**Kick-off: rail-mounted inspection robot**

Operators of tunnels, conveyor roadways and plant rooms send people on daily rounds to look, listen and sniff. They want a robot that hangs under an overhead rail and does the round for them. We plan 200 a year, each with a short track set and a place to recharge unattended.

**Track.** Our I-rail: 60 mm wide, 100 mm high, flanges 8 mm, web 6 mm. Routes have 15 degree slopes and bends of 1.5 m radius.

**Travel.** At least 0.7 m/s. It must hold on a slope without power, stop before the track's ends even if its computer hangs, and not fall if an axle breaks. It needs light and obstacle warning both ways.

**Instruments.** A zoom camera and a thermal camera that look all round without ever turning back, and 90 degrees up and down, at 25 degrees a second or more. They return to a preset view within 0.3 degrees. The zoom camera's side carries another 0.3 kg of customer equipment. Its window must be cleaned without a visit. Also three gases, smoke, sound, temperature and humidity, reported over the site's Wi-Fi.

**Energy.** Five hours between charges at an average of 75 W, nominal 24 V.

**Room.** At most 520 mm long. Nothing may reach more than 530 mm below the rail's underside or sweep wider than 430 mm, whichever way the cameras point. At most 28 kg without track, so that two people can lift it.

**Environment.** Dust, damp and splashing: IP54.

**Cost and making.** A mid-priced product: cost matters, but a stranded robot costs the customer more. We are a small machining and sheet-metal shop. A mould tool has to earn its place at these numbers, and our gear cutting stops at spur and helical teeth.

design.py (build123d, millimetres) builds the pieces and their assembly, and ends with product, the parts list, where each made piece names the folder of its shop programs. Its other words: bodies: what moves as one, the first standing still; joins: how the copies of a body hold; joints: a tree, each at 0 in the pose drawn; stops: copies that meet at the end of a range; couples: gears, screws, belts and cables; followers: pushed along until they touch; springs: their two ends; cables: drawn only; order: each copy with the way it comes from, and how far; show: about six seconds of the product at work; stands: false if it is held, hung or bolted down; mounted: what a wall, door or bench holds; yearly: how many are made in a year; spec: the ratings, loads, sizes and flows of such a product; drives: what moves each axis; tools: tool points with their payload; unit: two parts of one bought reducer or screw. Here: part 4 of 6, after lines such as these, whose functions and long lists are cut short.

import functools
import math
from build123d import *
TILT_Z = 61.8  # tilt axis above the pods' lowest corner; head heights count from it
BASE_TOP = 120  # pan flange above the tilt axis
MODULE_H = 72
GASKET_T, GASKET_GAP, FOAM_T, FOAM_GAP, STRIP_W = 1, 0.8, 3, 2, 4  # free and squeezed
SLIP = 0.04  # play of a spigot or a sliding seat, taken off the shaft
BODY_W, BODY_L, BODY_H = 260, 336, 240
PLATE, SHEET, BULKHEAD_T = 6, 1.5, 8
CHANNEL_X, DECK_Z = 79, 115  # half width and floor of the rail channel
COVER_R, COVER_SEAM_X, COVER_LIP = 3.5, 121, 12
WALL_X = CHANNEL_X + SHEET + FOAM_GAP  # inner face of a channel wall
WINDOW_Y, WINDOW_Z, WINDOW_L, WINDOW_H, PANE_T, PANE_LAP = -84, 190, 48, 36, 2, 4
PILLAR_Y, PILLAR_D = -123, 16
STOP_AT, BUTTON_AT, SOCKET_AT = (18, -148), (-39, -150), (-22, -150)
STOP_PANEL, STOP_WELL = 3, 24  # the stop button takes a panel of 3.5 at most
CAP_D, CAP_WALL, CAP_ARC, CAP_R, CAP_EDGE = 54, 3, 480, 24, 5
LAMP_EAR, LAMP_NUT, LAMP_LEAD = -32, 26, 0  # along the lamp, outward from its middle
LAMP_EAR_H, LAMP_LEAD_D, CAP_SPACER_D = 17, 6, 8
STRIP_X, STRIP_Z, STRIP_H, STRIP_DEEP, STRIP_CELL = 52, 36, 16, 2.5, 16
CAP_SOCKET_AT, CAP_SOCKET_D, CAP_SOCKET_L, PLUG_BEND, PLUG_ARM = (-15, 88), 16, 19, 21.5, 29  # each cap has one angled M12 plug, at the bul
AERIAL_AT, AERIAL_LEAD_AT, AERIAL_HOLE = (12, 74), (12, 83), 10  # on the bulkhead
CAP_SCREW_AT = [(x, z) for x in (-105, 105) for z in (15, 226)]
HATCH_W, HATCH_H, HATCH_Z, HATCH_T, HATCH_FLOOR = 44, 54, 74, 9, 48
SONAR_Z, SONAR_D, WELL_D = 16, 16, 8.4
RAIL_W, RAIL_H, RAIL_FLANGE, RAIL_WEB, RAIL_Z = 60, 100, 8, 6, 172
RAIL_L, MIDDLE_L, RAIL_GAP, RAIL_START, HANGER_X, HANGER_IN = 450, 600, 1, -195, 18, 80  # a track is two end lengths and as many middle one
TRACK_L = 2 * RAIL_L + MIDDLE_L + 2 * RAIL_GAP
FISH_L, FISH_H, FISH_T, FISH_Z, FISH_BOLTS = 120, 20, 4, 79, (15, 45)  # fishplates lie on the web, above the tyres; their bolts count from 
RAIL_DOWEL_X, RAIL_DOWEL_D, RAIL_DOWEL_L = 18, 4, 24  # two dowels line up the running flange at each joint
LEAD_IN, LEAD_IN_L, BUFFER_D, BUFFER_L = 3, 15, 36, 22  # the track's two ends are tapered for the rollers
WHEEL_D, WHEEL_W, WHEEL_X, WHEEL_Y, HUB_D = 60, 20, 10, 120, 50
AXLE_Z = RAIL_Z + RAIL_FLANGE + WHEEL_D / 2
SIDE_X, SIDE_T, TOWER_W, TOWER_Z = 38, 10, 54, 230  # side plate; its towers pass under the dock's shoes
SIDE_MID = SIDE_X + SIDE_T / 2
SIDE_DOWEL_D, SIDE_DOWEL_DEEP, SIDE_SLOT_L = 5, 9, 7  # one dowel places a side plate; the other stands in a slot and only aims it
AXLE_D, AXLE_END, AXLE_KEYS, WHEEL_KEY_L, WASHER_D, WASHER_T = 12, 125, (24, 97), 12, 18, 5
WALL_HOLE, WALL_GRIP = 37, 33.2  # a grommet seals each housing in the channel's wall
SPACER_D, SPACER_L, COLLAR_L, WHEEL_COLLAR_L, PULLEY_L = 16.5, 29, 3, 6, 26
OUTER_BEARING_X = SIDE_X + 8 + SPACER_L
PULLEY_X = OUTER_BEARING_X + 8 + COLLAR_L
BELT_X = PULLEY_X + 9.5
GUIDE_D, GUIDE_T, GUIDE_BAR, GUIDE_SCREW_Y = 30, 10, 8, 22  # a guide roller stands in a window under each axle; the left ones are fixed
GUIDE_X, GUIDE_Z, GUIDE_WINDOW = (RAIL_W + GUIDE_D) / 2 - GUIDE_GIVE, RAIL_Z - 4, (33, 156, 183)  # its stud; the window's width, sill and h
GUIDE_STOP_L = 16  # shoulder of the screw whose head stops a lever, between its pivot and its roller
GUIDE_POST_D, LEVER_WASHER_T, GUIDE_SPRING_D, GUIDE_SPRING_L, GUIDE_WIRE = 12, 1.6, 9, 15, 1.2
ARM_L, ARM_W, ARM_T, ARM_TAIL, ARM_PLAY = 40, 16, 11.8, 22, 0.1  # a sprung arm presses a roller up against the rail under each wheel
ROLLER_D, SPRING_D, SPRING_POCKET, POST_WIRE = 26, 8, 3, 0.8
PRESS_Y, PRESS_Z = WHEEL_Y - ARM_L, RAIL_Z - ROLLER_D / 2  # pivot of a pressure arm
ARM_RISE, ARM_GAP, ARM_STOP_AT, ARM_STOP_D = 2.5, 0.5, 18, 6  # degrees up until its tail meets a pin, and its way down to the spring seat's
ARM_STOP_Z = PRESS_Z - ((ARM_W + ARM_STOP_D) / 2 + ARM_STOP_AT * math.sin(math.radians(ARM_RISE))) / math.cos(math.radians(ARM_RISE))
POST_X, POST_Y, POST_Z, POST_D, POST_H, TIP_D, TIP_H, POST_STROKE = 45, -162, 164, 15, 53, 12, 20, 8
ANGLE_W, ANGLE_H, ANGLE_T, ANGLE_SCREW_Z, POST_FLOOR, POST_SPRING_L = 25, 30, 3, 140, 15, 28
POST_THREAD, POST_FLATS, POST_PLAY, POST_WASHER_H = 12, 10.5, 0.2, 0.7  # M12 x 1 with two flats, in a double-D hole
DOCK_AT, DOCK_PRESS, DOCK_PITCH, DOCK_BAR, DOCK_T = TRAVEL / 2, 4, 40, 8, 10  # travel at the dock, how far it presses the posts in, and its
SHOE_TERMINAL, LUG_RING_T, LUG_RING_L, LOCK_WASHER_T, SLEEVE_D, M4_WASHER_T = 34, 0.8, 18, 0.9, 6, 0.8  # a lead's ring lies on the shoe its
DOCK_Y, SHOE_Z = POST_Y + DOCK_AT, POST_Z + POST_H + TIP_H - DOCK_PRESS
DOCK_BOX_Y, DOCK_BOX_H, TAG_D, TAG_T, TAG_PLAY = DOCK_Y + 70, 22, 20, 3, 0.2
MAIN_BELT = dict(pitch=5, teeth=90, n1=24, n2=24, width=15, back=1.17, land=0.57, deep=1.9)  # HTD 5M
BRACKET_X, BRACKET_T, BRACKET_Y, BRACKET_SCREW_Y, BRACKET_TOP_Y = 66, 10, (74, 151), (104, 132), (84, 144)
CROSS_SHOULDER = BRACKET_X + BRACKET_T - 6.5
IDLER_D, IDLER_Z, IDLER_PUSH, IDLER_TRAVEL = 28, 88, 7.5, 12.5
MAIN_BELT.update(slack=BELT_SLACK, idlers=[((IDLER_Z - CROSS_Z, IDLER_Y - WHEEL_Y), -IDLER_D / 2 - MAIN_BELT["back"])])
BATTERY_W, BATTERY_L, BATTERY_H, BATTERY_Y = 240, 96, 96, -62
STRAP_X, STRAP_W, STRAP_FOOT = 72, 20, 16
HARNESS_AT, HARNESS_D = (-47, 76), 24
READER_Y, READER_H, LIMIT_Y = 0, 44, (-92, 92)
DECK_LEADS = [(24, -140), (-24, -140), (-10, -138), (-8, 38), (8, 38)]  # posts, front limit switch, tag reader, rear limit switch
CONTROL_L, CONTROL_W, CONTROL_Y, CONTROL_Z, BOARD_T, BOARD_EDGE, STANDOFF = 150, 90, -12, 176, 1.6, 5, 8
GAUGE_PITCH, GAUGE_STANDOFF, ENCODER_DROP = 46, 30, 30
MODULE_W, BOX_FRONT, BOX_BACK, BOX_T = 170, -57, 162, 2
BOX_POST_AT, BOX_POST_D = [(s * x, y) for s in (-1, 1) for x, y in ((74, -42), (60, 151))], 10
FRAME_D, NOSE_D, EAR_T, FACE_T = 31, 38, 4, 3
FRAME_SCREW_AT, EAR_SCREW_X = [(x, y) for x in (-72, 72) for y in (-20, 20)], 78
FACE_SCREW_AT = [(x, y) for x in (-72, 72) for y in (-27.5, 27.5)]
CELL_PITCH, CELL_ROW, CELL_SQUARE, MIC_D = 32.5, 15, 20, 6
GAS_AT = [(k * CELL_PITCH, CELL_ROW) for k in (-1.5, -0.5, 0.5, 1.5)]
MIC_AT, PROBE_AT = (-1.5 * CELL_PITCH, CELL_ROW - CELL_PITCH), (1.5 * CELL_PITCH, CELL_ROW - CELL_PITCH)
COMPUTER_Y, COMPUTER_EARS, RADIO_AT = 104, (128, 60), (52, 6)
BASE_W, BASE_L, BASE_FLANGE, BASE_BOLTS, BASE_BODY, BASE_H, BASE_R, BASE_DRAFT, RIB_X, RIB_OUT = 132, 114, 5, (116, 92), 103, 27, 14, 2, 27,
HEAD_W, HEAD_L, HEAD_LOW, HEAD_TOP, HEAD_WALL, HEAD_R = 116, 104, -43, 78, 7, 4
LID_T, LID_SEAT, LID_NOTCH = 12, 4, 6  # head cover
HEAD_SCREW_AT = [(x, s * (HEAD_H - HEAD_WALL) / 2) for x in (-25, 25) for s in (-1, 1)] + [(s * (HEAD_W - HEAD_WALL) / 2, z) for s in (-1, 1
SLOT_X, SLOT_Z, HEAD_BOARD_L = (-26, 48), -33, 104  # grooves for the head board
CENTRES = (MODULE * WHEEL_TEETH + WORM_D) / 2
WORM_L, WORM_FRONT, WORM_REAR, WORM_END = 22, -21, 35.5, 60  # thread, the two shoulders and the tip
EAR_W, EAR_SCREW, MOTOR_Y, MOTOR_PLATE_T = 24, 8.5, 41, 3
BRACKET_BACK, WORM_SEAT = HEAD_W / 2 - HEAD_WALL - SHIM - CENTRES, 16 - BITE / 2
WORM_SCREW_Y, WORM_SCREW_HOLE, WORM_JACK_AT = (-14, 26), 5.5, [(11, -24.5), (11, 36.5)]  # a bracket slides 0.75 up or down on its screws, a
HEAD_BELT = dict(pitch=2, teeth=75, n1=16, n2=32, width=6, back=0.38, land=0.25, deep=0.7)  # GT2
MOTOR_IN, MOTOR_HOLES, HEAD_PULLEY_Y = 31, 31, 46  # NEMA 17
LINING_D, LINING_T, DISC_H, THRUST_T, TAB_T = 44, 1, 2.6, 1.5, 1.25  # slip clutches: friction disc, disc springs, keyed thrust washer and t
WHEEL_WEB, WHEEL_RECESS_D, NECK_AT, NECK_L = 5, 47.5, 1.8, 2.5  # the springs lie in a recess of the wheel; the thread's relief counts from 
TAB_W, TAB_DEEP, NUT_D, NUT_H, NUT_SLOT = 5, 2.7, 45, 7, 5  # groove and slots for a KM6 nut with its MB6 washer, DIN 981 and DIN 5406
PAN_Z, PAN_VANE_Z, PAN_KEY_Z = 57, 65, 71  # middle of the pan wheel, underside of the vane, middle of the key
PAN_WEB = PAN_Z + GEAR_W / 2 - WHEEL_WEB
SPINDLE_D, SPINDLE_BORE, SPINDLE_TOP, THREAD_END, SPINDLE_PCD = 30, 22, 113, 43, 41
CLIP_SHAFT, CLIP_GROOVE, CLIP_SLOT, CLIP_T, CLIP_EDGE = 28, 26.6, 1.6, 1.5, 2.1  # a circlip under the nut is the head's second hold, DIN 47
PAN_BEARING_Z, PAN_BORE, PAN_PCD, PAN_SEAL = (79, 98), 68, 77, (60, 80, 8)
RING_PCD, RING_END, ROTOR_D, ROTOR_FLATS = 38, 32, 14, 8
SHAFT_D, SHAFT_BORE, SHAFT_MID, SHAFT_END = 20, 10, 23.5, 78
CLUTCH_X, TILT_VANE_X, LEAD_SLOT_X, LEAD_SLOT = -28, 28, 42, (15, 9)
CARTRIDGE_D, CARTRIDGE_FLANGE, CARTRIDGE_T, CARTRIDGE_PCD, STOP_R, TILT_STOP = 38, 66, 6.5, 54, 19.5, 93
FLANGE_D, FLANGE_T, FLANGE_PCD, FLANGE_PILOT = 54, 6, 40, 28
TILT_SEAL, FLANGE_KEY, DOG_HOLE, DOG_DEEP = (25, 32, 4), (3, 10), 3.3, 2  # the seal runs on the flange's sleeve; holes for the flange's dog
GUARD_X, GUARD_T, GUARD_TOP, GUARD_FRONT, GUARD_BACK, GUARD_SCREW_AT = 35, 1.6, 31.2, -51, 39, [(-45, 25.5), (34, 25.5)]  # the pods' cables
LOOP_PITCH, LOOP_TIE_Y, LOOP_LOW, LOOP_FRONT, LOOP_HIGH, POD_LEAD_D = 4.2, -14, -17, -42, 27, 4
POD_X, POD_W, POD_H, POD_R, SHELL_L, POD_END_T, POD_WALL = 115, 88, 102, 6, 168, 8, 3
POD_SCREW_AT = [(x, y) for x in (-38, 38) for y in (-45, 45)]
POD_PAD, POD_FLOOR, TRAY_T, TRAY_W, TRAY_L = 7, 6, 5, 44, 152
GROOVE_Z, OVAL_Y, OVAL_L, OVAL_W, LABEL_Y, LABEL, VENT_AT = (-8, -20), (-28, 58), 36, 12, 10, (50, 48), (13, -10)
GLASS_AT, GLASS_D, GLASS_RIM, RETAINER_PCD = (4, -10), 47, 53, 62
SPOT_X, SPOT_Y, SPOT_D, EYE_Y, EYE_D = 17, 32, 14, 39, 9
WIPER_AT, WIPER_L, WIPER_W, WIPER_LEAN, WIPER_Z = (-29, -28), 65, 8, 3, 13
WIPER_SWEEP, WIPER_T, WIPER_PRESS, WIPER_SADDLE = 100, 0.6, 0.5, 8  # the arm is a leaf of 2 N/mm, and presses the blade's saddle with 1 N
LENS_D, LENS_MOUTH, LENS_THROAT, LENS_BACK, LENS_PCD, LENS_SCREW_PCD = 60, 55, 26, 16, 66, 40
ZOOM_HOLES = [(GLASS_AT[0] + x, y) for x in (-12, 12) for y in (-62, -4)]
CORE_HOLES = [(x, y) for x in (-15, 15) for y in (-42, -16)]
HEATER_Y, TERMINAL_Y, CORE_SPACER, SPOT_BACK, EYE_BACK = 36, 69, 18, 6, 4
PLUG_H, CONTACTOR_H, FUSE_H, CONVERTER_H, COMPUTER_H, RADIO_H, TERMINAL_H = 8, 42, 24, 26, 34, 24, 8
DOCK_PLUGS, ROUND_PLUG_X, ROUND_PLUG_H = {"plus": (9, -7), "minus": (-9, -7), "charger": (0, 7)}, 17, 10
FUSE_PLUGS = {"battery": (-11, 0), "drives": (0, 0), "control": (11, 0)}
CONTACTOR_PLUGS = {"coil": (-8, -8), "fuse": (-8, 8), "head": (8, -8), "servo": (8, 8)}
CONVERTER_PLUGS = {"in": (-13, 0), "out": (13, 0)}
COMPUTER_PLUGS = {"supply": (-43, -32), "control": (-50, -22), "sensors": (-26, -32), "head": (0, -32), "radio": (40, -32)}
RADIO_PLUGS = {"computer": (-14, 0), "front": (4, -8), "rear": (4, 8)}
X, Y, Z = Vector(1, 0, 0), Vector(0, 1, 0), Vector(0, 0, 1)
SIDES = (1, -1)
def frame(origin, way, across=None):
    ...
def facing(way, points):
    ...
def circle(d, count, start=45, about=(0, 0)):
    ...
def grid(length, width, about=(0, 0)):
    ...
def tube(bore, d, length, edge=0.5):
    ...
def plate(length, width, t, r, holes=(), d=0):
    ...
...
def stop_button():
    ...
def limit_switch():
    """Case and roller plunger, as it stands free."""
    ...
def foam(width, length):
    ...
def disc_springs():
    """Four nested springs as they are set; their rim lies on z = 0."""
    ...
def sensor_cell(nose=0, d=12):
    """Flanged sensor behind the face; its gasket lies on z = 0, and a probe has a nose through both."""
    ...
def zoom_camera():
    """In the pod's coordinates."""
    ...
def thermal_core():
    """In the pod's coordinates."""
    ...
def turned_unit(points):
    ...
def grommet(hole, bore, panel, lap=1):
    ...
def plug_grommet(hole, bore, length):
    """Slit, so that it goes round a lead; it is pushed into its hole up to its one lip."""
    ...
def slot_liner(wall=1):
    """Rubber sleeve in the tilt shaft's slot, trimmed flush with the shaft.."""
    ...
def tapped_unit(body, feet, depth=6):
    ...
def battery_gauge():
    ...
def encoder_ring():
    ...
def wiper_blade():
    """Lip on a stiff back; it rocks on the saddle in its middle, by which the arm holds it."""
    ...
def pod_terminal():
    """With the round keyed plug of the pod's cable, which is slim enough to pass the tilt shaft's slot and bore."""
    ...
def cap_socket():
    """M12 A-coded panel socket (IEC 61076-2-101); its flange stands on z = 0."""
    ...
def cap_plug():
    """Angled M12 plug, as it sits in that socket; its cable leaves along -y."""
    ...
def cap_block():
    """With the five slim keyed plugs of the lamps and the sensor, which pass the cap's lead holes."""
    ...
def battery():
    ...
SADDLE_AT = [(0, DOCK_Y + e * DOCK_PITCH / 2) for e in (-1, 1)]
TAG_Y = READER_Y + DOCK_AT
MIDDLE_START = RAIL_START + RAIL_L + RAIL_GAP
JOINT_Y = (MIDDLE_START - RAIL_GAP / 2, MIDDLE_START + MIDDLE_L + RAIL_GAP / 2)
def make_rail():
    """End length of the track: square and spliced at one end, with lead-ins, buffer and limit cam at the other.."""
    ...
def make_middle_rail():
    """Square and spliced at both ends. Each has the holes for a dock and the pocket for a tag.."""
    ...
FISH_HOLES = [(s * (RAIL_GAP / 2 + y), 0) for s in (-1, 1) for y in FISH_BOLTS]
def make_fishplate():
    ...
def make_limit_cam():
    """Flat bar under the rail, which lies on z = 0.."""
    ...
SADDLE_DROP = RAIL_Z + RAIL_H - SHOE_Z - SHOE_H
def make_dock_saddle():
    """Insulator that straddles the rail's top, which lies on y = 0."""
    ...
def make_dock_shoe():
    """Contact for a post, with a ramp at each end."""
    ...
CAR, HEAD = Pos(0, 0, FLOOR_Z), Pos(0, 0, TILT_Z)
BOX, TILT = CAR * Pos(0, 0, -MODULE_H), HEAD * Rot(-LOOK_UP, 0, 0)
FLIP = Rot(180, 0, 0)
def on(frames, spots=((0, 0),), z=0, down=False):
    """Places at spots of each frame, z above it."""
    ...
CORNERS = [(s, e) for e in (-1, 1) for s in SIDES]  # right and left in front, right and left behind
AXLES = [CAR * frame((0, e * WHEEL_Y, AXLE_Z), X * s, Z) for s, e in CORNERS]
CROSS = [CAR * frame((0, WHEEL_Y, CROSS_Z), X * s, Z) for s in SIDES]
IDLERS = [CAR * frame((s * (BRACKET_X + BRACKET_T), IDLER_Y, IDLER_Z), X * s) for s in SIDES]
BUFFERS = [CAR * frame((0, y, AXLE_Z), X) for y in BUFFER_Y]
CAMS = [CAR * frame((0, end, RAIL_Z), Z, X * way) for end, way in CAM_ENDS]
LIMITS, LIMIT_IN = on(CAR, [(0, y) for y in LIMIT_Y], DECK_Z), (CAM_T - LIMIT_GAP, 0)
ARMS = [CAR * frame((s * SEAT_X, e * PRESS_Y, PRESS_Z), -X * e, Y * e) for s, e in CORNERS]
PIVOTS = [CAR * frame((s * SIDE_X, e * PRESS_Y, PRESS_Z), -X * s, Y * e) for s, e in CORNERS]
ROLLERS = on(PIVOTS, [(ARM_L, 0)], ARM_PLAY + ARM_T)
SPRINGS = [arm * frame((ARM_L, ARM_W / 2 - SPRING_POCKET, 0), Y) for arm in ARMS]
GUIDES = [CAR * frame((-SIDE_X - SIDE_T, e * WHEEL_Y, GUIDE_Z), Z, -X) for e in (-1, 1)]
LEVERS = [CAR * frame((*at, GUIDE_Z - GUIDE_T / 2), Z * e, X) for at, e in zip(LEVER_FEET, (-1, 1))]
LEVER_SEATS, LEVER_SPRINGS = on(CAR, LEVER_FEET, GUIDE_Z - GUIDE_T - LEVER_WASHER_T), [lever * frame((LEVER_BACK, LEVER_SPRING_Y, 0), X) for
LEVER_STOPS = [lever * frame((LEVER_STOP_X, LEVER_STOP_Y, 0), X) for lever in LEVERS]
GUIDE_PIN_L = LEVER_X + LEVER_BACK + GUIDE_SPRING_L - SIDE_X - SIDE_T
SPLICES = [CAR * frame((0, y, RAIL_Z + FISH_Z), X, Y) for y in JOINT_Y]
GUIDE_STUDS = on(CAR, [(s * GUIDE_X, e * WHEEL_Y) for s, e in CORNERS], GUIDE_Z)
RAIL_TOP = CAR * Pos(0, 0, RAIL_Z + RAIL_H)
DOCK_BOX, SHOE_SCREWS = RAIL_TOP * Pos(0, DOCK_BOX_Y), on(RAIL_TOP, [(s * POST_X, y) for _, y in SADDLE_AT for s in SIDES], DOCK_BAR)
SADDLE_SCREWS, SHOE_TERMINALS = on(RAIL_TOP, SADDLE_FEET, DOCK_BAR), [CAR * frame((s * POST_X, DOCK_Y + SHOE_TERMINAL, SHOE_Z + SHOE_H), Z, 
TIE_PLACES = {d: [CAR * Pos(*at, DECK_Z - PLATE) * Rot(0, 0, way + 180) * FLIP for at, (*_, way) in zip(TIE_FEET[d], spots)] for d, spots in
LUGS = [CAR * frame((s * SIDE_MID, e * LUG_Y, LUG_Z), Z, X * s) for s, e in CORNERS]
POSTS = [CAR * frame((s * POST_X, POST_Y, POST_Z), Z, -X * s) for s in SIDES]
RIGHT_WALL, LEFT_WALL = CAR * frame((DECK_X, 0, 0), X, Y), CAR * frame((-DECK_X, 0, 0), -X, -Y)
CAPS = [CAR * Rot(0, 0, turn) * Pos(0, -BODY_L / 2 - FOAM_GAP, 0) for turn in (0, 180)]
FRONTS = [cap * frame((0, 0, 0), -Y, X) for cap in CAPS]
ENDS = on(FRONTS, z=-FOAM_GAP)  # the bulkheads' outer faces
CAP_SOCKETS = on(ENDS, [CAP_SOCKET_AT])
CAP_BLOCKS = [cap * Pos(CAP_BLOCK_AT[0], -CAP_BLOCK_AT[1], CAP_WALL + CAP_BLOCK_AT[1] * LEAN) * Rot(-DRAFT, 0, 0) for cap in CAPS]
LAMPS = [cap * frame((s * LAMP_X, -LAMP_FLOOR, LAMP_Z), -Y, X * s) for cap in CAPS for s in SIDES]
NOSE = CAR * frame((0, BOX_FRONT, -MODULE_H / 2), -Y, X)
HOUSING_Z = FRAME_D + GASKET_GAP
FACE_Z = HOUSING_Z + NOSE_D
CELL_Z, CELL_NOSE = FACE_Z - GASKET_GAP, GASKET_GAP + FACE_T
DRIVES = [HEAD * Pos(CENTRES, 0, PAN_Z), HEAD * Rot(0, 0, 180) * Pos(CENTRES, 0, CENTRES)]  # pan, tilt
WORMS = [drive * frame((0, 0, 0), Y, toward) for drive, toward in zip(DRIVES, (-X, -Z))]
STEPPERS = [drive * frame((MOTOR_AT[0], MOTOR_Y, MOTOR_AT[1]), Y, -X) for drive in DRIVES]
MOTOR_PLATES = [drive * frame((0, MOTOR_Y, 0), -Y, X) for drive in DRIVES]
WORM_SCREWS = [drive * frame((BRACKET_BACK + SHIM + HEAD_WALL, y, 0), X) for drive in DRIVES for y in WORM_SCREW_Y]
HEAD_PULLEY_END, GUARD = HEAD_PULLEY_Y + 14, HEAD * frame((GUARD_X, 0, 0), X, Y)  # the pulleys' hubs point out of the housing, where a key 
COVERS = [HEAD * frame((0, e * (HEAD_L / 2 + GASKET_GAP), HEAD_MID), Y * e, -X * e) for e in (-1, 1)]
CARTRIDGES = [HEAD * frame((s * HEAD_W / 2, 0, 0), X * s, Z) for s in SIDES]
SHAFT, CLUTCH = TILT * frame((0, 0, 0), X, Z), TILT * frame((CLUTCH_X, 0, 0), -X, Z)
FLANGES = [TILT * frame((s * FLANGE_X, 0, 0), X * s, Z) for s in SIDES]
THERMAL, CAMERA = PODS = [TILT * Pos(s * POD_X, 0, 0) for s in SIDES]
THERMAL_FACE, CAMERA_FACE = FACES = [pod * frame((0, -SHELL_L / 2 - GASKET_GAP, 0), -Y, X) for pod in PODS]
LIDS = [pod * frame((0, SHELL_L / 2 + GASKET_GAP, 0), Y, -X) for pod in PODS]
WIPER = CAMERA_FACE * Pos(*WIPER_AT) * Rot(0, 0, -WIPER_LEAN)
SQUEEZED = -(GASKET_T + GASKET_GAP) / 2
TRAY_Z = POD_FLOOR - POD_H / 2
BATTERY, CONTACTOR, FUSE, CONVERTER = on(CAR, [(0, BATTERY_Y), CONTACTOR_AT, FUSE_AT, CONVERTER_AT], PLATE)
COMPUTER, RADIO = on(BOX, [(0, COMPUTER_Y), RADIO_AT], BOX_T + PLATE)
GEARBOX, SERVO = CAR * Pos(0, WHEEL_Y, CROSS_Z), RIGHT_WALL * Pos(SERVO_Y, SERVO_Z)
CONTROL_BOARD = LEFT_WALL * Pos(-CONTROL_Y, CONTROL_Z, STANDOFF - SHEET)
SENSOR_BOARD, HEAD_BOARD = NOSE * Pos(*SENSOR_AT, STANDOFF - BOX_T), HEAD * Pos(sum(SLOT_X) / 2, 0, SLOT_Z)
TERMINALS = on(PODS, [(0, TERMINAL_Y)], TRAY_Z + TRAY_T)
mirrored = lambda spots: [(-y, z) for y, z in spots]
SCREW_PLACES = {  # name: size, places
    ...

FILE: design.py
    "Cap screw": ("ISO4762 M4x12", on(FRONTS, CAP_SCREW_AT, CAP_WALL)),
    "Cap cover screw": ("TAPPING 3.5x13", on(FRONTS, HATCH_SCREW_AT, HATCH_FLOOR + HATCH_T)),
    "Lamp bolt": ("ISO4762 M3x25", on(LAMPS, [(LAMP_EAR, 0)], GASKET_GAP + LAMP_EAR_H)),
    "Lamp screw": ("ISO7380 M3x8", on(LAMPS, [(LAMP_NUT, 0)], -CAP_WALL, True)),
    "Box screw": ("ISO7380 M5x16", on(BOX, BOX_POST_AT, down=True)),
    "Box post screw": ("ISO10642 M5x16", on(CAR, BOX_POST_AT, PLATE)),
    "Frame screw": ("ISO7380 M4x10", on(NOSE, FRAME_SCREW_AT, -BOX_T, True)),
    "Ear screw": ("ISO4762 M4x12", on(NOSE, EAR_SCREW_AT, HOUSING_Z + EAR_T)),
    "Face screw": ("ISO7380 M2.5x10", on(NOSE, FACE_SCREW_AT, FACE_Z + FACE_T)),
    "Cell screw": ("ISO7380 M2.5x8", on(NOSE, CELL_SCREW_AT, FACE_Z + FACE_T)),
    "Base bolt": ("ISO7380 M6x16", on(BOX, BASE_BOLT_AT, -BASE_FLANGE, True)),
    "Spindle screw": ("ISO10642 M4x12", on(HEAD, circle(SPINDLE_PCD, 4), BASE_TOP)),

    "Slip ring screw": ("ISO4762 M3x8", on(HEAD, circle(RING_PCD, 2, 0), BASE_TOP + 2.5)),
    "Fork screw": ("ISO10642 M3x12", [HEAD * frame((HEAD_W / 2, *p), X) for p in FORK_SCREW_AT]),
    "Hub screw": ("ISO4762 M4x12", on(HEAD, circle(PAN_PCD, 4), HEAD_TOP + 6)),
    "Worm bracket screw": ("ISO7380 M4x14", on(WORM_SCREWS, z=M4_WASHER_T)),
    "Pan jack": ("ISO4026 M4x10", on(DRIVES[0], WORM_JACK_AT, EAR_W / 2 + 10)),
    "Tilt jack": ("ISO4026 M4x30", on(DRIVES[1], WORM_JACK_AT, EAR_W / 2 + 30)),
    "Guard screw": ("ISO10642 M3x12", on(GUARD, GUARD_SCREW_AT, HEAD_W / 2 - GUARD_X)),
    "Motor plate screw": ("ISO7380 M3x8", on(MOTOR_PLATES, PLATE_SCREW_AT, -MOTOR_PLATE_T, True)),
    "Stepper screw": ("ISO7380 M3x6", on(STEPPERS, grid(MOTOR_HOLES, MOTOR_HOLES), MOTOR_PLATE_T)),
    "Pulley set screw": ("ISO4026 M3x4", [f * frame((r + 4, 0, z), X) for worm, motor in zip(WORMS, STEPPERS) for f, r, z in ((worm, 3.5, HEAD_PULLEY_END - 3), (motor, 2, HEAD_PULLEY_END - 3 - MOTOR_Y))]),
    "Switch screw": ("ISO10642 M3x12", facing(-X, [(-HEAD_W / 2, y, TILT_Z + z) for y, z in PAN_SWITCH_AT])),
    "Vane set screw": ("ISO4026 M3x5", [SHAFT * frame(((SHAFT_MID - SLIP) / 2 + 5, 0, TILT_VANE_X + 2.5), X)]),
    "Cartridge screw": ("ISO10642 M4x12", on(CARTRIDGES, circle(CARTRIDGE_PCD, 4), CARTRIDGE_T)),
    "Head cover screw": ("ISO4762 M3x12", on(COVERS, HEAD_SCREW_AT, LID_SEAT)),
    "Flange screw": ("ISO10642 M4x12", on(FLANGES, circle(FLANGE_PCD, 4), down=True)),
    "Flange set screw": ("ISO4028 M4x12", [f * frame(way * (SHAFT_D / 2 - DOG_DEEP + 12) + Z * FLANGE_T / 2, way) for f in FLANGES for way in (-X, Y)]),
    "Pod screw": ("ISO4762 M3x12", on([FACES[0], LIDS[0], FACES[1], LIDS[1]], POD_SCREW_AT, POD_END_T - 3.5)),
    "Tray screw": ("ISO10642 M4x10", on(PODS, [(0, y) for y in OVAL_Y], 1 - POD_H / 2, True)),
    "Zoom screw": ("ISO10642 M3x10", on(CAMERA, ZOOM_HOLES, TRAY_Z, True)),
    "Core screw": ("ISO10642 M3x30", on(THERMAL, CORE_HOLES, TRAY_Z, True)),
    "Retainer screw": ("ISO7380 M2.5x5", on(CAMERA_FACE, RETAINER_AT, -SHEET, True) + on(THERMAL_FACE, circle(LENS_SCREW_PCD, 3, 90), -LENS_BACK - SHEET, True)),
    "Lens ring screw": ("ISO7380 M2.5x6", on(THERMAL_FACE, circle(LENS_PCD, 4), -3, True)),
    "Wiper set screw": ("ISO4026 M2x3", [WIPER * frame((4, 0, -7.5), X)]),
}
SCREWS = {name: size for name, (size, _) in SCREW_PLACES.items()}


def put_at(places, piece):
    return [place * piece for place in places]


def screws(name):
    return put_at(SCREW_PLACES[name][1], screw(name))


if __name__ == "__main__":
    wheel_bearing, cross_bearing, worm_bearing, tilt_bearing, pan_bearing = bearing(12, 28, 8), bearing(12, 28, 8, 30.5), bearing(8, 16, 5), bearing(20, 32, 7), bearing(30, 47, 9)
    wheel_seats = [axle * Pos(0, 0, z) for axle in AXLES for z in (SIDE_X, OUTER_BEARING_X)]
    worm_seats = [worm * Pos(0, 0, z) for worm in WORMS for z in (WORM_FRONT - 5, WORM_REAR)]
    pan_seats = [HEAD * Pos(0, 0, z) for z in PAN_BEARING_Z]
    roller, guide_roller = stud_roller(ROLLER_D, 4, 8, 10), stud_roller(GUIDE_D, RAIL_Z - GUIDE_Z, RAIL_FLANGE, GUIDE_T)
    idler = stud_roller(IDLER_D, BELT_X - BRACKET_X - BRACKET_T - 8.5, 17, 18)
    reducer, motor, wiper_drive, ring, lamp, stop, limit = gear_motor(), stepper(), wiper_motor(), slip_ring(), headlamp(), stop_button(), limit_switch()
    wheel_faces = [HEAD * Pos(0, 0, PAN_WEB) * FLIP, CLUTCH * Pos(0, 0, CLUTCH_WHEEL + WHEEL_WEB) * Rot(0, 0, 180)]  # toward the lock nuts; the tabs' grooves lie on +x
    main_pulley = lambda flanged: timing_pulley(MAIN_BELT, MAIN_BELT["n1"], AXLE_D, 0, PULLEY_L, 26, 180 / MAIN_BELT["n1"], True, flanged)
    groove = lambda pulley: BELT_WAY + belt_phase(HEAD_BELT, pulley) - 180
    m4_washer = tube(4.3, 9, M4_WASHER_T, 0)
    on_shaft = lambda radius, depth, z: Pos(radius - depth, 0, z)
    assembly = Compound(children=[
        *put_at([CAR * Pos(0, RAIL_START, RAIL_Z), CAR * Pos(0, RAIL_START + TRACK_L, RAIL_Z) * Rot(0, 0, 180)], make_rail()),  # Rail
        CAR * Pos(0, MIDDLE_START, RAIL_Z) * make_middle_rail(),  # Middle rail-1
        *put_at(on(SPLICES, z=RAIL_WEB / 2) + on(SPLICES, z=-RAIL_WEB / 2, down=True), make_fishplate()),  # Fishplate
        *put_at(on(SPLICES, FISH_HOLES, -RAIL_WEB / 2 - FISH_T, True), nut(6, 10, 5.2, 1.8)),  # Splice nut
        *put_at([CAR * frame((s * RAIL_DOWEL_X, y - RAIL_DOWEL_L / 2, RAIL_Z + RAIL_FLANGE / 2), Y) for y in JOINT_Y for s in SIDES], pin(RAIL_DOWEL_D, RAIL_DOWEL_L)),  # Rail dowel
        *put_at(on(BUFFERS, z=RAIL_WEB / 2) + on(BUFFERS, z=-RAIL_WEB / 2, down=True), tube(10.2, BUFFER_D, BUFFER_L)),  # End buffer
        *put_at(on(BUFFERS, z=-RAIL_WEB / 2 - BUFFER_L, down=True), nut(10, 16, 8.4)),  # Buffer nut
        *put_at(CAMS, make_limit_cam()),  # Limit cam
        CAR * Pos(0, TAG_Y, RAIL_Z + TAG_PLAY) * pin(TAG_D, TAG_T),  # Position tag-1
        *put_at([RAIL_TOP * frame((*at, 0), -Y, X) for at in SADDLE_AT], make_dock_saddle()),  # Dock saddle
        *put_at([CAR * frame((s * POST_X, DOCK_Y, SHOE_Z), X, Y) for s in SIDES], make_dock_shoe()),  # Dock shoe
        *put_at(on(SHOE_SCREWS, down=True), tube(4.3, SLEEVE_D, DOCK_BAR + SADDLE_DROP, 0)),  # Shoe sleeve
        *put_at(on(SADDLE_SCREWS, down=True), tube(4.3, SLEEVE_D, DOCK_BAR, 0)),  # Saddle sleeve
        *put_at(SHOE_SCREWS + SADDLE_SCREWS, m4_washer),  # Dock washer
        *put_at(SHOE_TERMINALS, ring_terminal()),  # Ring terminal
        *put_at(on(SHOE_TERMINALS, z=LUG_RING_T), tube(4.1, 7.6, LOCK_WASHER_T, 0)),  # Terminal washer
        DOCK_BOX * cased_unit(32, 30, DOCK_BOX_H, ears((0, 0)), DOCK_PLUGS),  # Dock box-1
        CAR * make_floor_plate(),  # Floor plate-1
        *put_at(on(ENDS, z=-BULKHEAD_T / 2), make_bulkhead()),  # Bulkhead
        *put_at(CAP_SOCKETS, cap_socket()),  # Cap socket
        *put_at(on(CAP_SOCKETS, z=-BULKHEAD_T, down=True), nut(CAP_SOCKET_D, 19, 3)),  # Cap socket nut
        *put_at(CAP_SOCKETS, cap_plug()),  # Cap plug
        *put_at(CAP_BLOCKS, cap_block()),  # Cap terminal
        CAR * Pos(0, 0, DECK_Z) * make_deck(),  # Deck-1
        CAR * Pos(0, PILLAR_Y, PLATE) * make_pillar(),  # Pillar-1
        CAR * make_right_cover(),  # Right cover-1
        CAR * Rot(0, 0, 180) * make_left_cover(),  # Left cover-1
        CAR * frame((BODY_W / 2 - SHEET - PANE_T, WINDOW_Y, WINDOW_Z), X, Y) * make_side_window(),  # Side window-1
        CAR * make_right_wall(),  # Right wall-1
        CAR * make_left_wall(),  # Left wall-1
        *put_at([CAR * frame((s * (CHANNEL_X + SHEET), 0, BODY_H - COVER_LIP + 3.5), X * s, Z) for s in SIDES], foam(STRIP_W, BODY_L)),  # Wall strip
        *put_at(on(AXLES, z=WALL_X), grommet(WALL_HOLE, WALL_GRIP, SHEET)),  # Wall grommet
        *put_at(on(CAR, [(s * (COVER_SEAM_X + STRIP_W / 2), 0) for s in SIDES], SHEET), foam(STRIP_W, BODY_L)),  # Floor strip
        *put_at(CAPS, make_end_cap()),  # End cap
        *put_at(on(FRONTS, z=-(FOAM_T + FOAM_GAP) / 2), make_cap_gasket()),  # Cap gasket
        *put_at(on(FRONTS, CAP_SCREW_AT, down=True), tube(4.3, CAP_SPACER_D, FOAM_GAP, 0)),  # Cap spacer
        *put_at(on(FRONTS, [(0, HATCH_Z)], HATCH_FLOOR), make_cap_cover()),  # Cap cover
        *put_at(on(ENDS, [AERIAL_AT]), plate(24, 34, 5, 2)),  # Aerial
        *put_at(on(ENDS, [AERIAL_LEAD_AT], -BULKHEAD_T), plug_grommet(AERIAL_HOLE, 2, BULKHEAD_T - 0.2)),  # Aerial grommet
        *put_at(on(LAMPS, z=GASKET_GAP + SQUEEZED), make_lamp_gasket()),  # Lamp gasket
        *put_at(on(LAMPS, z=GASKET_GAP), lamp[0]),  # Headlamp
        *put_at(on(LAMPS, z=GASKET_GAP), lamp[1]),  # Headlamp lens
        *put_at(on(LAMPS, [(LAMP_EAR, 0)], -CAP_WALL, True), nut(3, 5.5, 2.4, 1.6)),  # Lamp nut
        *put_at([cap * Pos(0, 0, STRIP_Z) * Rot(0, turn, 0) for cap in CAPS for turn in (0, 180)], strip_lamp()),  # Strip lamp
        *put_at(on(FRONTS, [(0, SONAR_Z)], CAP_D - 1), panel_part(SONAR_D, 19, 1, 24, 13)),  # Ultrasonic sensor
        *put_at(on(FRONTS, [(0, SONAR_Z)], CAP_D - CAP_WALL - 0.1, True), slotted_nut(SONAR_D, 20, 3, 2)),  # Sensor nut
        *put_at(on(CAR, [STOP_AT], down=True), stop[0]),  # Stop button
        *put_at(on(CAR, [STOP_AT], down=True), stop[1]),  # Stop button head
        *put_at(on(CAR, [STOP_AT], STOP_PANEL), slotted_nut(16, 20, 4, 2)),  # Stop button nut
        *put_at(on(CAR, [BUTTON_AT], down=True), panel_part(12, 14, 1.5, 22, 9)),  # Power button
        *put_at(on(CAR, [SOCKET_AT], down=True), panel_part(12, 14, 3, 18, 8)),  # Service socket
        *put_at(on(CAR, [BUTTON_AT, SOCKET_AT], PLATE), slotted_nut(12, 16, 3, 2)),  # Fitting nut
        *put_at([CAR * frame((s * SIDE_MID, 0, 0), X * s, Y * s) for s in SIDES], make_side_plate()),  # Side plate
        *put_at(on(CAR, SIDE_DOWELS, DECK_Z - PLATE + 0.5), pin(SIDE_DOWEL_D, 12)),  # Side plate dowel
        *put_at(on(AXLES, z=SIDE_X), make_axle_housing()),  # Axle housing
        *put_at(wheel_seats, wheel_bearing[0]),  # Wheel bearing inner
        *put_at(wheel_seats, wheel_bearing[1]),  # Wheel bearing outer
        *put_at(AXLES, make_axle()),  # Axle
        *put_at(on(AXLES, z=WHEEL_X), make_wheel_hub()),  # Wheel hub
        *put_at(on(AXLES, z=WHEEL_X), make_tyre()),  # Tyre
        *put_at(on(AXLES, z=WHEEL_X), make_wheel_washer()),  # Wheel washer
        *put_at([f * on_shaft(AXLE_D / 2, 2.5, AXLE_KEYS[0]) for f in AXLES], key(4, WHEEL_KEY_L)),  # Wheel key
        *put_at([f * on_shaft(AXLE_D / 2, 2.5, AXLE_KEYS[1]) for f in AXLES[2:] + CROSS], key(4, 16)),  # Pulley key
        *put_at(on(AXLES, z=SIDE_X + 8) + on(AXLES[0], z=OUTER_BEARING_X + 8), make_axle_spacer()),  # Axle spacer
        *put_at(on(AXLES, z=SIDE_X - WHEEL_COLLAR_L), make_wheel_collar()),  # Wheel collar
        *put_at(on(AXLES[1:], z=PULLEY_X - COLLAR_L), make_axle_collar()),  # Axle collar
        *put_at(on(CROSS, z=PULLEY_X), main_pulley(True)),  # Drive pulley
        *put_at(on(AXLES[2:], z=PULLEY_X), main_pulley(False)),  # Axle pulley
        *put_at(on(AXLES + CROSS, z=PULLEY_X + PULLEY_L), nut(10, 16, 8.4, 3)),  # Axle nut
        *put_at(on(AXLES[1], z=PULLEY_X), encoder_ring()),  # Encoder ring
        LEFT_WALL * Pos(WHEEL_Y, AXLE_Z - ENCODER_DROP) * tapped_unit(plate(26, 18, 14, 2), [(-8, 0), (8, 0)]),  # Encoder reader-1
        *put_at(on(CROSS[1], z=-BELT_X) + on(CROSS[1], z=BELT_X), timing_belt(MAIN_BELT)),  # Drive belt
        CROSS[0] * make_cross_shaft(),  # Cross shaft-1
        CROSS[0] * on_shaft(7, 3, 0) * key(5, 25),  # Cross shaft key-1
        *put_at(on(CROSS, z=CROSS_SHOULDER), cross_bearing[0]),  # Cross bearing inner
        *put_at(on(CROSS, z=CROSS_SHOULDER), cross_bearing[1]),  # Cross bearing outer
        *put_at(on(CROSS, z=CROSS_SHOULDER + 8), make_shaft_spacer()),  # Shaft spacer
        *put_at([CAR * frame((s * (BRACKET_X + BRACKET_T / 2), 0, 0), X, Y) for s in SIDES], make_shaft_bracket()),  # Shaft bracket
        *put_at(IDLERS, idler[0]),  # Idler stud
        *put_at(IDLERS, idler[1]),  # Idler
        *put_at(on(IDLERS, z=-BRACKET_T, down=True), nut(6, 10, 5.2, 1.8)),  # Idler nut
        CAR * Pos(0, WHEEL_Y, PLATE) * make_reducer_shim(),  # Reducer shim-1
        GEARBOX * reducer[0],  # Reducer-1
        GEARBOX * reducer[1],  # Drive motor-1
        GEARBOX * reducer[2],  # Drive brake-1
        GEARBOX * reducer[3],  # Drive rotor-1
        CROSS[0] * reducer[4],  # Reducer output-1
        *put_at(GUIDES, make_guide_block()),  # Guide block
        *put_at(LEVERS, make_guide_lever()),  # Guide lever
        *put_at(on(CAR, LEVER_FEET, DECK_Z), make_guide_post()),  # Guide post
        *put_at(LEVER_SEATS, tube(6.4, 12, LEVER_WASHER_T, 0)),  # Lever washer
        *put_at(LEVER_SPRINGS, make_guide_spring()),  # Guide spring
        *put_at(on(LEVER_SPRINGS, z=GUIDE_SPRING_L - GUIDE_PIN_L), shoulder_screw(5, GUIDE_PIN_L, 4, 8, 9, 4)),  # Guide spring screw
        *put_at(on(LEVER_STOPS, z=-GUIDE_STOP_L), shoulder_screw(5, GUIDE_STOP_L, 4, 8, 9, 4)),  # Guide stop screw
        *put_at(GUIDE_STUDS, guide_roller[0]),  # Guide roller stud
        *put_at(GUIDE_STUDS, guide_roller[1]),  # Guide roller
        *put_at([CAR * frame((s * (SIDE_X + SIDE_T), e * (PRESS_Y - ARM_STOP_AT), ARM_STOP_Z), -X * s) for s, e in CORNERS], pin(ARM_STOP_D, 20)),  # Arm stop
        *put_at(ARMS, make_roller_arm()),  # Roller arm
        *put_at(PIVOTS + LEVER_SEATS, shoulder_screw(6, ARM_T + 2 * ARM_PLAY, 5, 9.5, 10, 4.5)),  # Arm pivot
        *put_at(ROLLERS, roller[0]),  # Roller stud
        *put_at(ROLLERS, roller[1]),  # Roller
        *put_at(SPRINGS, make_pressure_spring()),  # Pressure spring
        *put_at(on(CAR, SEAT_FEET, DECK_Z), make_spring_seat()),  # Spring seat
        *put_at(LUGS, make_catch_lug()),  # Catch lug
        CAR * Pos(0, -WHEEL_Y - TOWER_W / 2, POST_Z) * FLIP * make_post_bracket(),  # Post bracket-1
        *put_at(POSTS, make_post_sleeve()),  # Post sleeve
        *put_at(on(POSTS, z=-ANGLE_T, down=True), tube(POST_THREAD + 0.3, 17, POST_WASHER_H, 0)),  # Post washer
        *put_at(on(POSTS, z=-ANGLE_T - POST_WASHER_H, down=True), nut(POST_THREAD, 14, 2)),  # Post nut
        *put_at(on(POSTS, z=PLUNGER_Z), make_post_plunger()),  # Post plunger
        *put_at(on(POSTS, z=POST_FLOOR), make_post_spring()),  # Post spring
        *put_at(on(POSTS, z=PLUNGER_Z + ROD_IN - ROD_L), pin(4, ROD_L)),  # Post rod
        *put_at([post * Pos(0, 0, -POST_STUB - z) * FLIP for post in POSTS for z in (0, 3.2)], nut(4, 7, 3.2)),  # Rod nut
        *put_at(on(CAR, DECK_LEADS, DECK_Z - PLATE), grommet(8, 3, PLATE)),  # Grommet
        *put_at(TIE_PLACES[5], cable_tie(5)),  # Trunk tie
        *put_at(TIE_PLACES[4], cable_tie(4)),  # Cable tie
        *put_at(TIE_PLACES[3], cable_tie(3)),  # Lead tie
        CAR * Pos(*HARNESS_AT) * grommet(HARNESS_D, HARNESS_D - 3, PLATE, 1.5),  # Harness grommet-1
        CAR * Pos(0, READER_Y, DECK_Z) * cased_unit(34, 50, READER_H, ears((0, 0))),  # Tag reader-1
        *put_at(LIMITS, limit[0]),  # Limit switch
        *put_at([place * Pos(0, 0, -pressed) for place, pressed in zip(LIMITS, LIMIT_IN)], limit[1]),  # Limit plunger
        BATTERY * battery(),  # Battery-1
        *put_at(on(CAR, [(s * STRAP_X, BATTERY_Y) for s in SIDES], PLATE), make_battery_strap()),  # Battery strap
        *put_at(on(BATTERY, [(s * STRAP_X, 0) for s in SIDES], BATTERY_H + FOAM_GAP, True), foam(STRAP_W, BATTERY_L - 6)),  # Strap pad
        CONTACTOR * cased_unit(32, 32, CONTACTOR_H, ears((0, 0)), CONTACTOR_PLUGS),  # Contactor-1
        FUSE * cased_unit(34, 14, FUSE_H, ears((0, 0)), FUSE_PLUGS),  # Fuse holder-1
        CONVERTER * cased_unit(50, 34, CONVERTER_H, ears((0, 0), False), CONVERTER_PLUGS),  # Converter-1
        SERVO * servo_drive(),  # Servo drive-1
        *put_at(on(RIGHT_WALL, GAUGE_FEET), nut(3, 5.5, GAUGE_STANDOFF)),  # Gauge standoff
        RIGHT_WALL * Pos(WINDOW_Y, WINDOW_Z, GAUGE_STANDOFF) * battery_gauge(),  # Battery gauge-1

        *put_at(on(LEFT_WALL, mirrored(CONTROL_FEET), -SHEET) + on(NOSE, SENSOR_FEET, -BOX_T), tube(3, 4.2, STANDOFF, 0)),  # Board standoff
        CONTROL_BOARD * make_control_board(),  # Control board-1
        BOX * make_box_tray(),  # Box tray-1
        NOSE * make_box_front(),  # Box front-1
        CAR * frame((0, BOX_BACK, -MODULE_H / 2), Y, -X) * make_box_back(),  # Box back-1
        CAR * make_box_gasket(),  # Box gasket-1
        NOSE * Pos(*SENSOR_LEAD_AT, -BOX_T) * grommet(10, 6, BOX_T),  # Tray grommet-1
        BOX * Pos(0, 0, BOX_T) * make_carrier_plate(),  # Carrier plate-1
        *put_at(on(BOX, BOX_POST_AT, BOX_T + PLATE), make_box_post()),  # Box post
        COMPUTER * cased_unit(112, 84, COMPUTER_H, grid(*COMPUTER_EARS), COMPUTER_PLUGS, 13),  # Computer-1
        RADIO * cased_unit(46, 34, RADIO_H, ears((0, 0), False), RADIO_PLUGS),  # Radio-1
        NOSE * make_sensor_frame(),  # Sensor frame-1
        NOSE * Pos(0, 0, HOUSING_Z + SQUEEZED) * make_frame_gasket(),  # Frame gasket-1
        NOSE * Pos(0, 0, HOUSING_Z) * make_sensor_housing(),  # Sensor housing-1
        NOSE * Pos(0, 0, FACE_Z - (FOAM_T + FOAM_GAP) / 2) * make_sensor_gasket(),  # Sensor gasket-1
        NOSE * Pos(0, 0, FACE_Z) * make_sensor_face(),  # Sensor face-1
        SENSOR_BOARD * make_sensor_board(),  # Sensor board-1
        *put_at(on(NOSE, CELLS_AT, FACE_Z + SQUEEZED), make_cell_gasket()),  # Cell gasket
        *put_at(on(NOSE, GAS_AT, CELL_Z), sensor_cell()),  # Gas cell
        *put_at(on(NOSE, [MIC_AT], CELL_Z), sensor_cell(CELL_NOSE + 0.5, MIC_D)),  # Microphone
        *put_at(on(NOSE, [PROBE_AT], CELL_Z), sensor_cell(CELL_NOSE + 2.5)),  # Humidity probe
        *put_at(on(NOSE, [PROBE_AT], FACE_Z + FACE_T), turned_unit([(6, 0), (9.5, 0), (9.5, 3.2), (8.8, 4), (1.2, 4), (1.2, 3), (6, 3)])),  # Filter cap
        BOX * make_pan_base(),  # Pan base-1
        BOX * Pos(0, 0, -BASE_H) * lip_seal(*PAN_SEAL),  # Pan seal-1
        HEAD * make_pan_spindle(),  # Pan spindle-1
        HEAD * make_pan_hub(),  # Pan hub-1
        *put_at(pan_seats, pan_bearing[0]),  # Pan bearing inner
        *put_at(pan_seats, pan_bearing[1]),  # Pan bearing outer
        HEAD * make_pan_vane(),  # Pan vane-1
        HEAD * on_shaft(SPINDLE_D / 2, 1.8, PAN_KEY_Z) * key(3, 8),  # Pan key-1
        *put_at(on(wheel_faces, z=-WHEEL_WEB - LINING_T), make_friction_disc()),  # Friction disc
        *put_at([HEAD * Pos(0, 0, PAN_Z), HEAD * frame((-CENTRES, 0, 0), X, Z)], make_worm_wheel()),  # Worm wheel
        *put_at(wheel_faces, make_thrust_washer()),  # Thrust washer
        *put_at(on(wheel_faces, z=THRUST_T), disc_springs()),  # Disc spring
        *put_at(on(wheel_faces, z=THRUST_T + DISC_H), tab_washer()),  # Tab washer
        *put_at(on(wheel_faces, z=THRUST_T + DISC_H + TAB_T), slotted_nut(SPINDLE_D, NUT_D, NUT_H, NUT_SLOT)),  # Lock nut
        HEAD * Pos(0, 0, THREAD_END - CLIP_SLOT) * circlip(),  # Spindle circlip-1
        BOX * ring[0],  # Slip ring-1
        BOX * ring[1],  # Slip ring rotor-1
        HEAD * Pos(0, 0, RING_END) * make_rotor_fork(),  # Rotor fork-1
        HEAD * make_head_housing(),  # Head housing-1
        *put_at(COVERS, make_head_cover()),  # Head cover
        *put_at(on(COVERS, z=SQUEEZED), make_head_gasket()),  # Head gasket
        HEAD_BOARD * make_head_board(),  # Head board-1
        HEAD * frame((TILT_VANE_X + 5.5, 0, SLOT_Z + BOARD_T), Z, Y) * slotted_switch(11, 6),  # Tilt switch-1
        HEAD * frame((-HEAD_IN, 0, PAN_VANE_Z + 0.5), X, Y) * slotted_switch(25, 16, [y for y, _ in PAN_SWITCH_AT]),  # Pan switch-1
        *put_at(DRIVES, make_worm_bracket()),  # Worm bracket
        *put_at([drive * frame((BRACKET_BACK, 0, 0), X, -Z) for drive in DRIVES], make_mesh_shim()),  # Mesh shim
        *put_at(WORM_SCREWS, m4_washer),  # Worm bracket washer
        *put_at(WORMS, make_worm()),  # Worm
        *put_at(worm_seats, worm_bearing[0]),  # Worm bearing inner
        *put_at(worm_seats, worm_bearing[1]),  # Worm bearing outer
        *put_at(MOTOR_PLATES, make_worm_shim()),  # Worm shim
        *put_at(MOTOR_PLATES, make_motor_plate()),  # Motor plate
        *put_at(STEPPERS, motor[0]),  # Stepper
        *put_at(STEPPERS, motor[1]),  # Stepper shaft
        *put_at(on(STEPPERS, z=HEAD_PULLEY_END - MOTOR_Y, down=True), timing_pulley(HEAD_BELT, HEAD_BELT["n1"], 5, 6, 14, 13, groove(0))),  # Motor pulley
        *put_at(on(WORMS, z=HEAD_PULLEY_END, down=True), timing_pulley(HEAD_BELT, HEAD_BELT["n2"], 8, 6, 14, 16, groove(1), flanged=False)),  # Worm pulley
        *put_at([f * Pos(*MOTOR_AT, MOTOR_Y - HEAD_PULLEY_Y - 4) * Rot(0, 0, BELT_WAY) for f in MOTOR_PLATES], timing_belt(HEAD_BELT)),  # Head belt
        SHAFT * make_tilt_shaft(),  # Tilt shaft-1
        TILT * Pos(LEAD_SLOT_X, 0, 0) * slot_liner(),  # Slot grommet-1
        GUARD * make_cable_guard(),  # Cable guard-1
        *put_at(on(GUARD, GUARD_SCREW_AT, HEAD_IN - GUARD_X), turned_unit([(1.5, -6), (2, -6), (2, 0), (1.5, 0)])),  # Guard insert
        HEAD * frame((LEAD_SLOT_X, LOOP_TIE_Y, LOOP_LOW), -Y, X) * loop_tie(),  # Loop tie-1
        CLUTCH * make_clutch_hub(),  # Clutch hub-1
        SHAFT * on_shaft(SHAFT_D / 2, 2.5, CLUTCH_KEY_X) * key(4, 16),  # Clutch key-1
        CLUTCH * Pos(0, 0, CLUTCH_L) * make_tilt_shim(),  # Tilt shim-1
        SHAFT * Pos(0, 0, TILT_VANE_X) * make_tilt_vane(),  # Tilt vane-1
        *put_at(CARTRIDGES, make_tilt_cartridge()),  # Tilt cartridge
        *put_at(on(CARTRIDGES, z=-HEAD_WALL), tilt_bearing[0]),  # Tilt bearing inner
        *put_at(on(CARTRIDGES, z=-HEAD_WALL), tilt_bearing[1]),  # Tilt bearing outer
        *put_at(on(CARTRIDGES, z=CARTRIDGE_T, down=True), lip_seal(*TILT_SEAL)),  # Tilt seal
        *put_at(FLANGES, make_pod_flange()),  # Pod flange
        *put_at([SHAFT * on_shaft(SHAFT_D / 2, 1.8, s * FLANGE_KEY_X) for s in SIDES], key(*FLANGE_KEY)),  # Flange key
        *put_at(on(FLANGES, [(STOP_R, 0)], -3), pin(3, 8)),  # Stop pin
        THERMAL * make_thermal_shell(),  # Thermal shell-1
        CAMERA * make_camera_shell(),  # Camera shell-1
        THERMAL_FACE * make_thermal_face(),  # Thermal face-1
        CAMERA_FACE * make_camera_face(),  # Camera face-1
        *put_at(LIDS, make_pod_lid()),  # Pod lid
        *put_at(on([FACES[0], LIDS[0], FACES[1], LIDS[1]], z=SQUEEZED), make_pod_gasket()),  # Pod gasket
        *put_at(on(PODS, z=TRAY_Z), make_camera_tray()),  # Camera tray
        *put_at(on(PODS, [(0, HEATER_Y)], TRAY_Z + TRAY_T), plate(30, 24, 4, 2)),  # Heater
        *put_at([TERMINALS[0] * Rot(0, 0, 180), TERMINALS[1]], pod_terminal()),  # Pod terminal
        *put_at(on(PODS, [(0, LABEL_Y)], -POD_H / 2, True), make_name_plate()),  # Name plate
        THERMAL * frame((POD_W / 2, *VENT_AT), X) * panel_part(8, 11, 1.2, 6, 4),  # Vent plug-1
        THERMAL * thermal_core(),  # Thermal core-1
        *put_at(on(THERMAL, CORE_HOLES, TRAY_Z + TRAY_T), tube(3.2, 6, CORE_SPACER, 0)),  # Core spacer
        THERMAL_FACE * make_lens_ring(),  # Lens ring-1
        THERMAL_FACE * Pos(0, 0, 4) * o_ring(57, 1.5),  # Lens ring seal-1
        THERMAL_FACE * Pos(0, 0, -LENS_BACK) * turned_unit([(0, 0), (16, 0), (16, 3), (0, 3)]),  # Germanium window-1
        THERMAL_FACE * Pos(0, 0, 3.6 - LENS_BACK) * o_ring(28, 1.5),  # Germanium seal-1
        THERMAL_FACE * Pos(0, 0, -LENS_BACK) * make_lens_retainer(),  # Lens retainer-1
        CAMERA * zoom_camera(),  # Zoom camera-1
        CAMERA_FACE * Pos(*GLASS_AT) * turned_unit([(0, 0), (GLASS_RIM / 2 - 0.2, 0), (GLASS_RIM / 2 - 0.2, 3.8), (GLASS_D / 2 - 0.1, 3.8), (GLASS_D / 2 - 0.1, POD_END_T), (0, POD_END_T)]),  # Camera window-1
        CAMERA_FACE * Pos(*GLASS_AT, 4.4) * o_ring(48, 1.5),  # Window seal-1
        CAMERA_FACE * Pos(*GLASS_AT) * make_window_retainer(),  # Window retainer-1
        *put_at(on(CAMERA_FACE, SPOT_AT, POD_END_T - 2), pin(SPOT_D - 0.1, 2)),  # Spot glass
        *put_at(on(CAMERA_FACE, SPOT_AT, -SPOT_BACK), pin(SPOT_D - 2.1, SPOT_BACK + 5.5)),  # Spot lamp
        *put_at(on(CAMERA_FACE, [EYE_AT], POD_END_T - 2), pin(EYE_D - 0.1, 2)),  # Light sensor glass
        *put_at(on(CAMERA_FACE, [EYE_AT], -EYE_BACK), pin(EYE_D - 2.1, EYE_BACK + 5.5)),  # Light sensor
        WIPER * make_wiper_housing(),  # Wiper housing-1
        WIPER * Pos(0, 0, 0.42) * o_ring(7.8, 1),  # Wiper housing seal-1
        WIPER * Pos(0, 0, POD_END_T) * slotted_nut(8, 11, 2, 1),  # Wiper housing nut-1
        WIPER * Pos(0, 0, -12) * wiper_drive[0],  # Wiper motor-1
        WIPER * Pos(0, 0, -12) * wiper_drive[1],  # Wiper motor shaft-1
        WIPER * make_wiper_shaft(),  # Wiper shaft-1
        WIPER * Pos(0, 0, 2.45) * o_ring(3.2, 1),  # Wiper seal-1
        WIPER * Pos(0, 0, WIPER_Z) * make_wiper_arm(),  # Wiper arm-1
        WIPER * wiper_blade(),  # Wiper blade-1
        WIPER * Pos(0, 0, WIPER_Z + WIPER_T) * nut(4, 7, 3.2, 4.8, True),  # Wiper nut-1
        *screws("Cam screw"),  # Cam screw
        *screws("Saddle screw"),  # Saddle screw
        *screws("Shoe screw"),  # Shoe screw
        *screws("Terminal screw"),  # Terminal screw
        *screws("Splice bolt"),  # Splice bolt
        *screws("Dock box screw"),  # Dock box screw
        *screws("Floor screw"),  # Floor screw
        *screws("Reducer screw"),  # Reducer screw
        *screws("Wheel screw"),  # Wheel screw
        *screws("Bulkhead screw"),  # Bulkhead screw
        *screws("Deck screw"),  # Deck screw
        *screws("Deck end screw"),  # Deck end screw
        *screws("Side plate screw"),  # Side plate screw
        *screws("Seat screw"),  # Seat screw
        *screws("Guide post screw"),  # Guide post screw
        *screws("Tie screw"),  # Tie screw
        *screws("Housing screw"),  # Housing screw
        *screws("Guide screw"),  # Guide screw
        *screws("Lug screw"),  # Lug screw
        *screws("Angle screw"),  # Angle screw
        *screws("Jack screw"),  # Jack screw
        *screws("Strap screw"),  # Strap screw
        *screws("Unit screw"),  # Unit screw
        *screws("Wall screw"),  # Wall screw
        *screws("Wall unit screw"),  # Wall unit screw
        *screws("Gauge screw"),  # Gauge screw
        *screws("Board screw"),  # Board screw
        *screws("Cover screw"),  # Cover screw
        *screws("Corner screw"),  # Corner screw
        *screws("Cap screw"),  # Cap screw
        *screws("Cap cover screw"),  # Cap cover screw
        *screws("Lamp bolt"),  # Lamp bolt
        *screws("Lamp screw"),  # Lamp screw
        *screws("Box screw"),  # Box screw
        *screws("Box post screw"),  # Box post screw
        *screws("Frame screw"),  # Frame screw
        *screws("Ear screw"),  # Ear screw
        *screws("Face screw"),  # Face screw
        *screws("Cell screw"),  # Cell screw
        *screws("Base bolt"),  # Base bolt
        *screws("Spindle screw"),  # Spindle screw
        *screws("Slip ring screw"),  # Slip ring screw
        *screws("Fork screw"),  # Fork screw
        *screws("Buffer bolt"),  # Buffer bolt
        *screws("Hub screw"),  # Hub screw
        *screws("Worm bracket screw"),  # Worm bracket screw
        *screws("Pan jack"),  # Pan jack
        *screws("Tilt jack"),  # Tilt jack
        *screws("Guard screw"),  # Guard screw
        *screws("Motor plate screw"),  # Motor plate screw
        *screws("Stepper screw"),  # Stepper screw
        *screws("Pulley set screw"),  # Pulley set screw
        *screws("Switch screw"),  # Switch screw
        *screws("Vane set screw"),  # Vane set screw
        *screws("Cartridge screw"),  # Cartridge screw
        *screws("Head cover screw"),  # Head cover screw
        *screws("Flange screw"),  # Flange screw
        *screws("Flange set screw"),  # Flange set screw
        *screws("Pod screw"),  # Pod screw
        *screws("Tray screw"),  # Tray screw
        *screws("Zoom screw"),  # Zoom screw
        *screws("Core screw"),  # Core screw
        *screws("Retainer screw"),  # Retainer screw
        *screws("Lens ring screw"),  # Lens ring screw
        *screws("Wiper set screw"),  # Wiper set screw
    ])

# ---------------------------------------------------------------- product
AL, SHEET_AL, PROFILE_AL, STAINLESS, SHAFT_STEEL = "aluminium 6061-T6", "aluminium 5052-H32", "aluminium 6063-T6", "stainless steel 304", "stainless steel 303"
SPRING_STEEL = "stainless spring steel 301"
WHITE, GREY, BLACK, DARK, TEAL = "#f4f4f4 paint", "#dedede paint", "#161616 paint", "#3a3a3c paint", "#2f9a9c paint"


def made(name, material, finish, **more):
    return {name: {"folder": name.lower().replace(" ", "_"), "material": material, "finish": finish, **more}}


def bought(name, what, finish=None, material=None, grams=None, threads=(), **more):
    given = {"finish": finish, "material": material, "grams": grams, "threads": list(threads) or None}
    return {name: {"bought": what, **{k: v for k, v in given.items() if v is not None}, **more}}


def thread(d, start, end, pitch=None, male=False):
    coarse = {2: 0.4, 2.5: 0.45, 3: 0.5, 4: 0.7, 5: 0.8, 6: 1, 10: 1.5}
    return {"male": male, "d": d, "pitch": pitch or coarse[d], "from": list(start), "to": list(end)}


def tapped(d, spots, start, end):
    return [thread(d, (x, y, start), (x, y, end)) for x, y in spots]
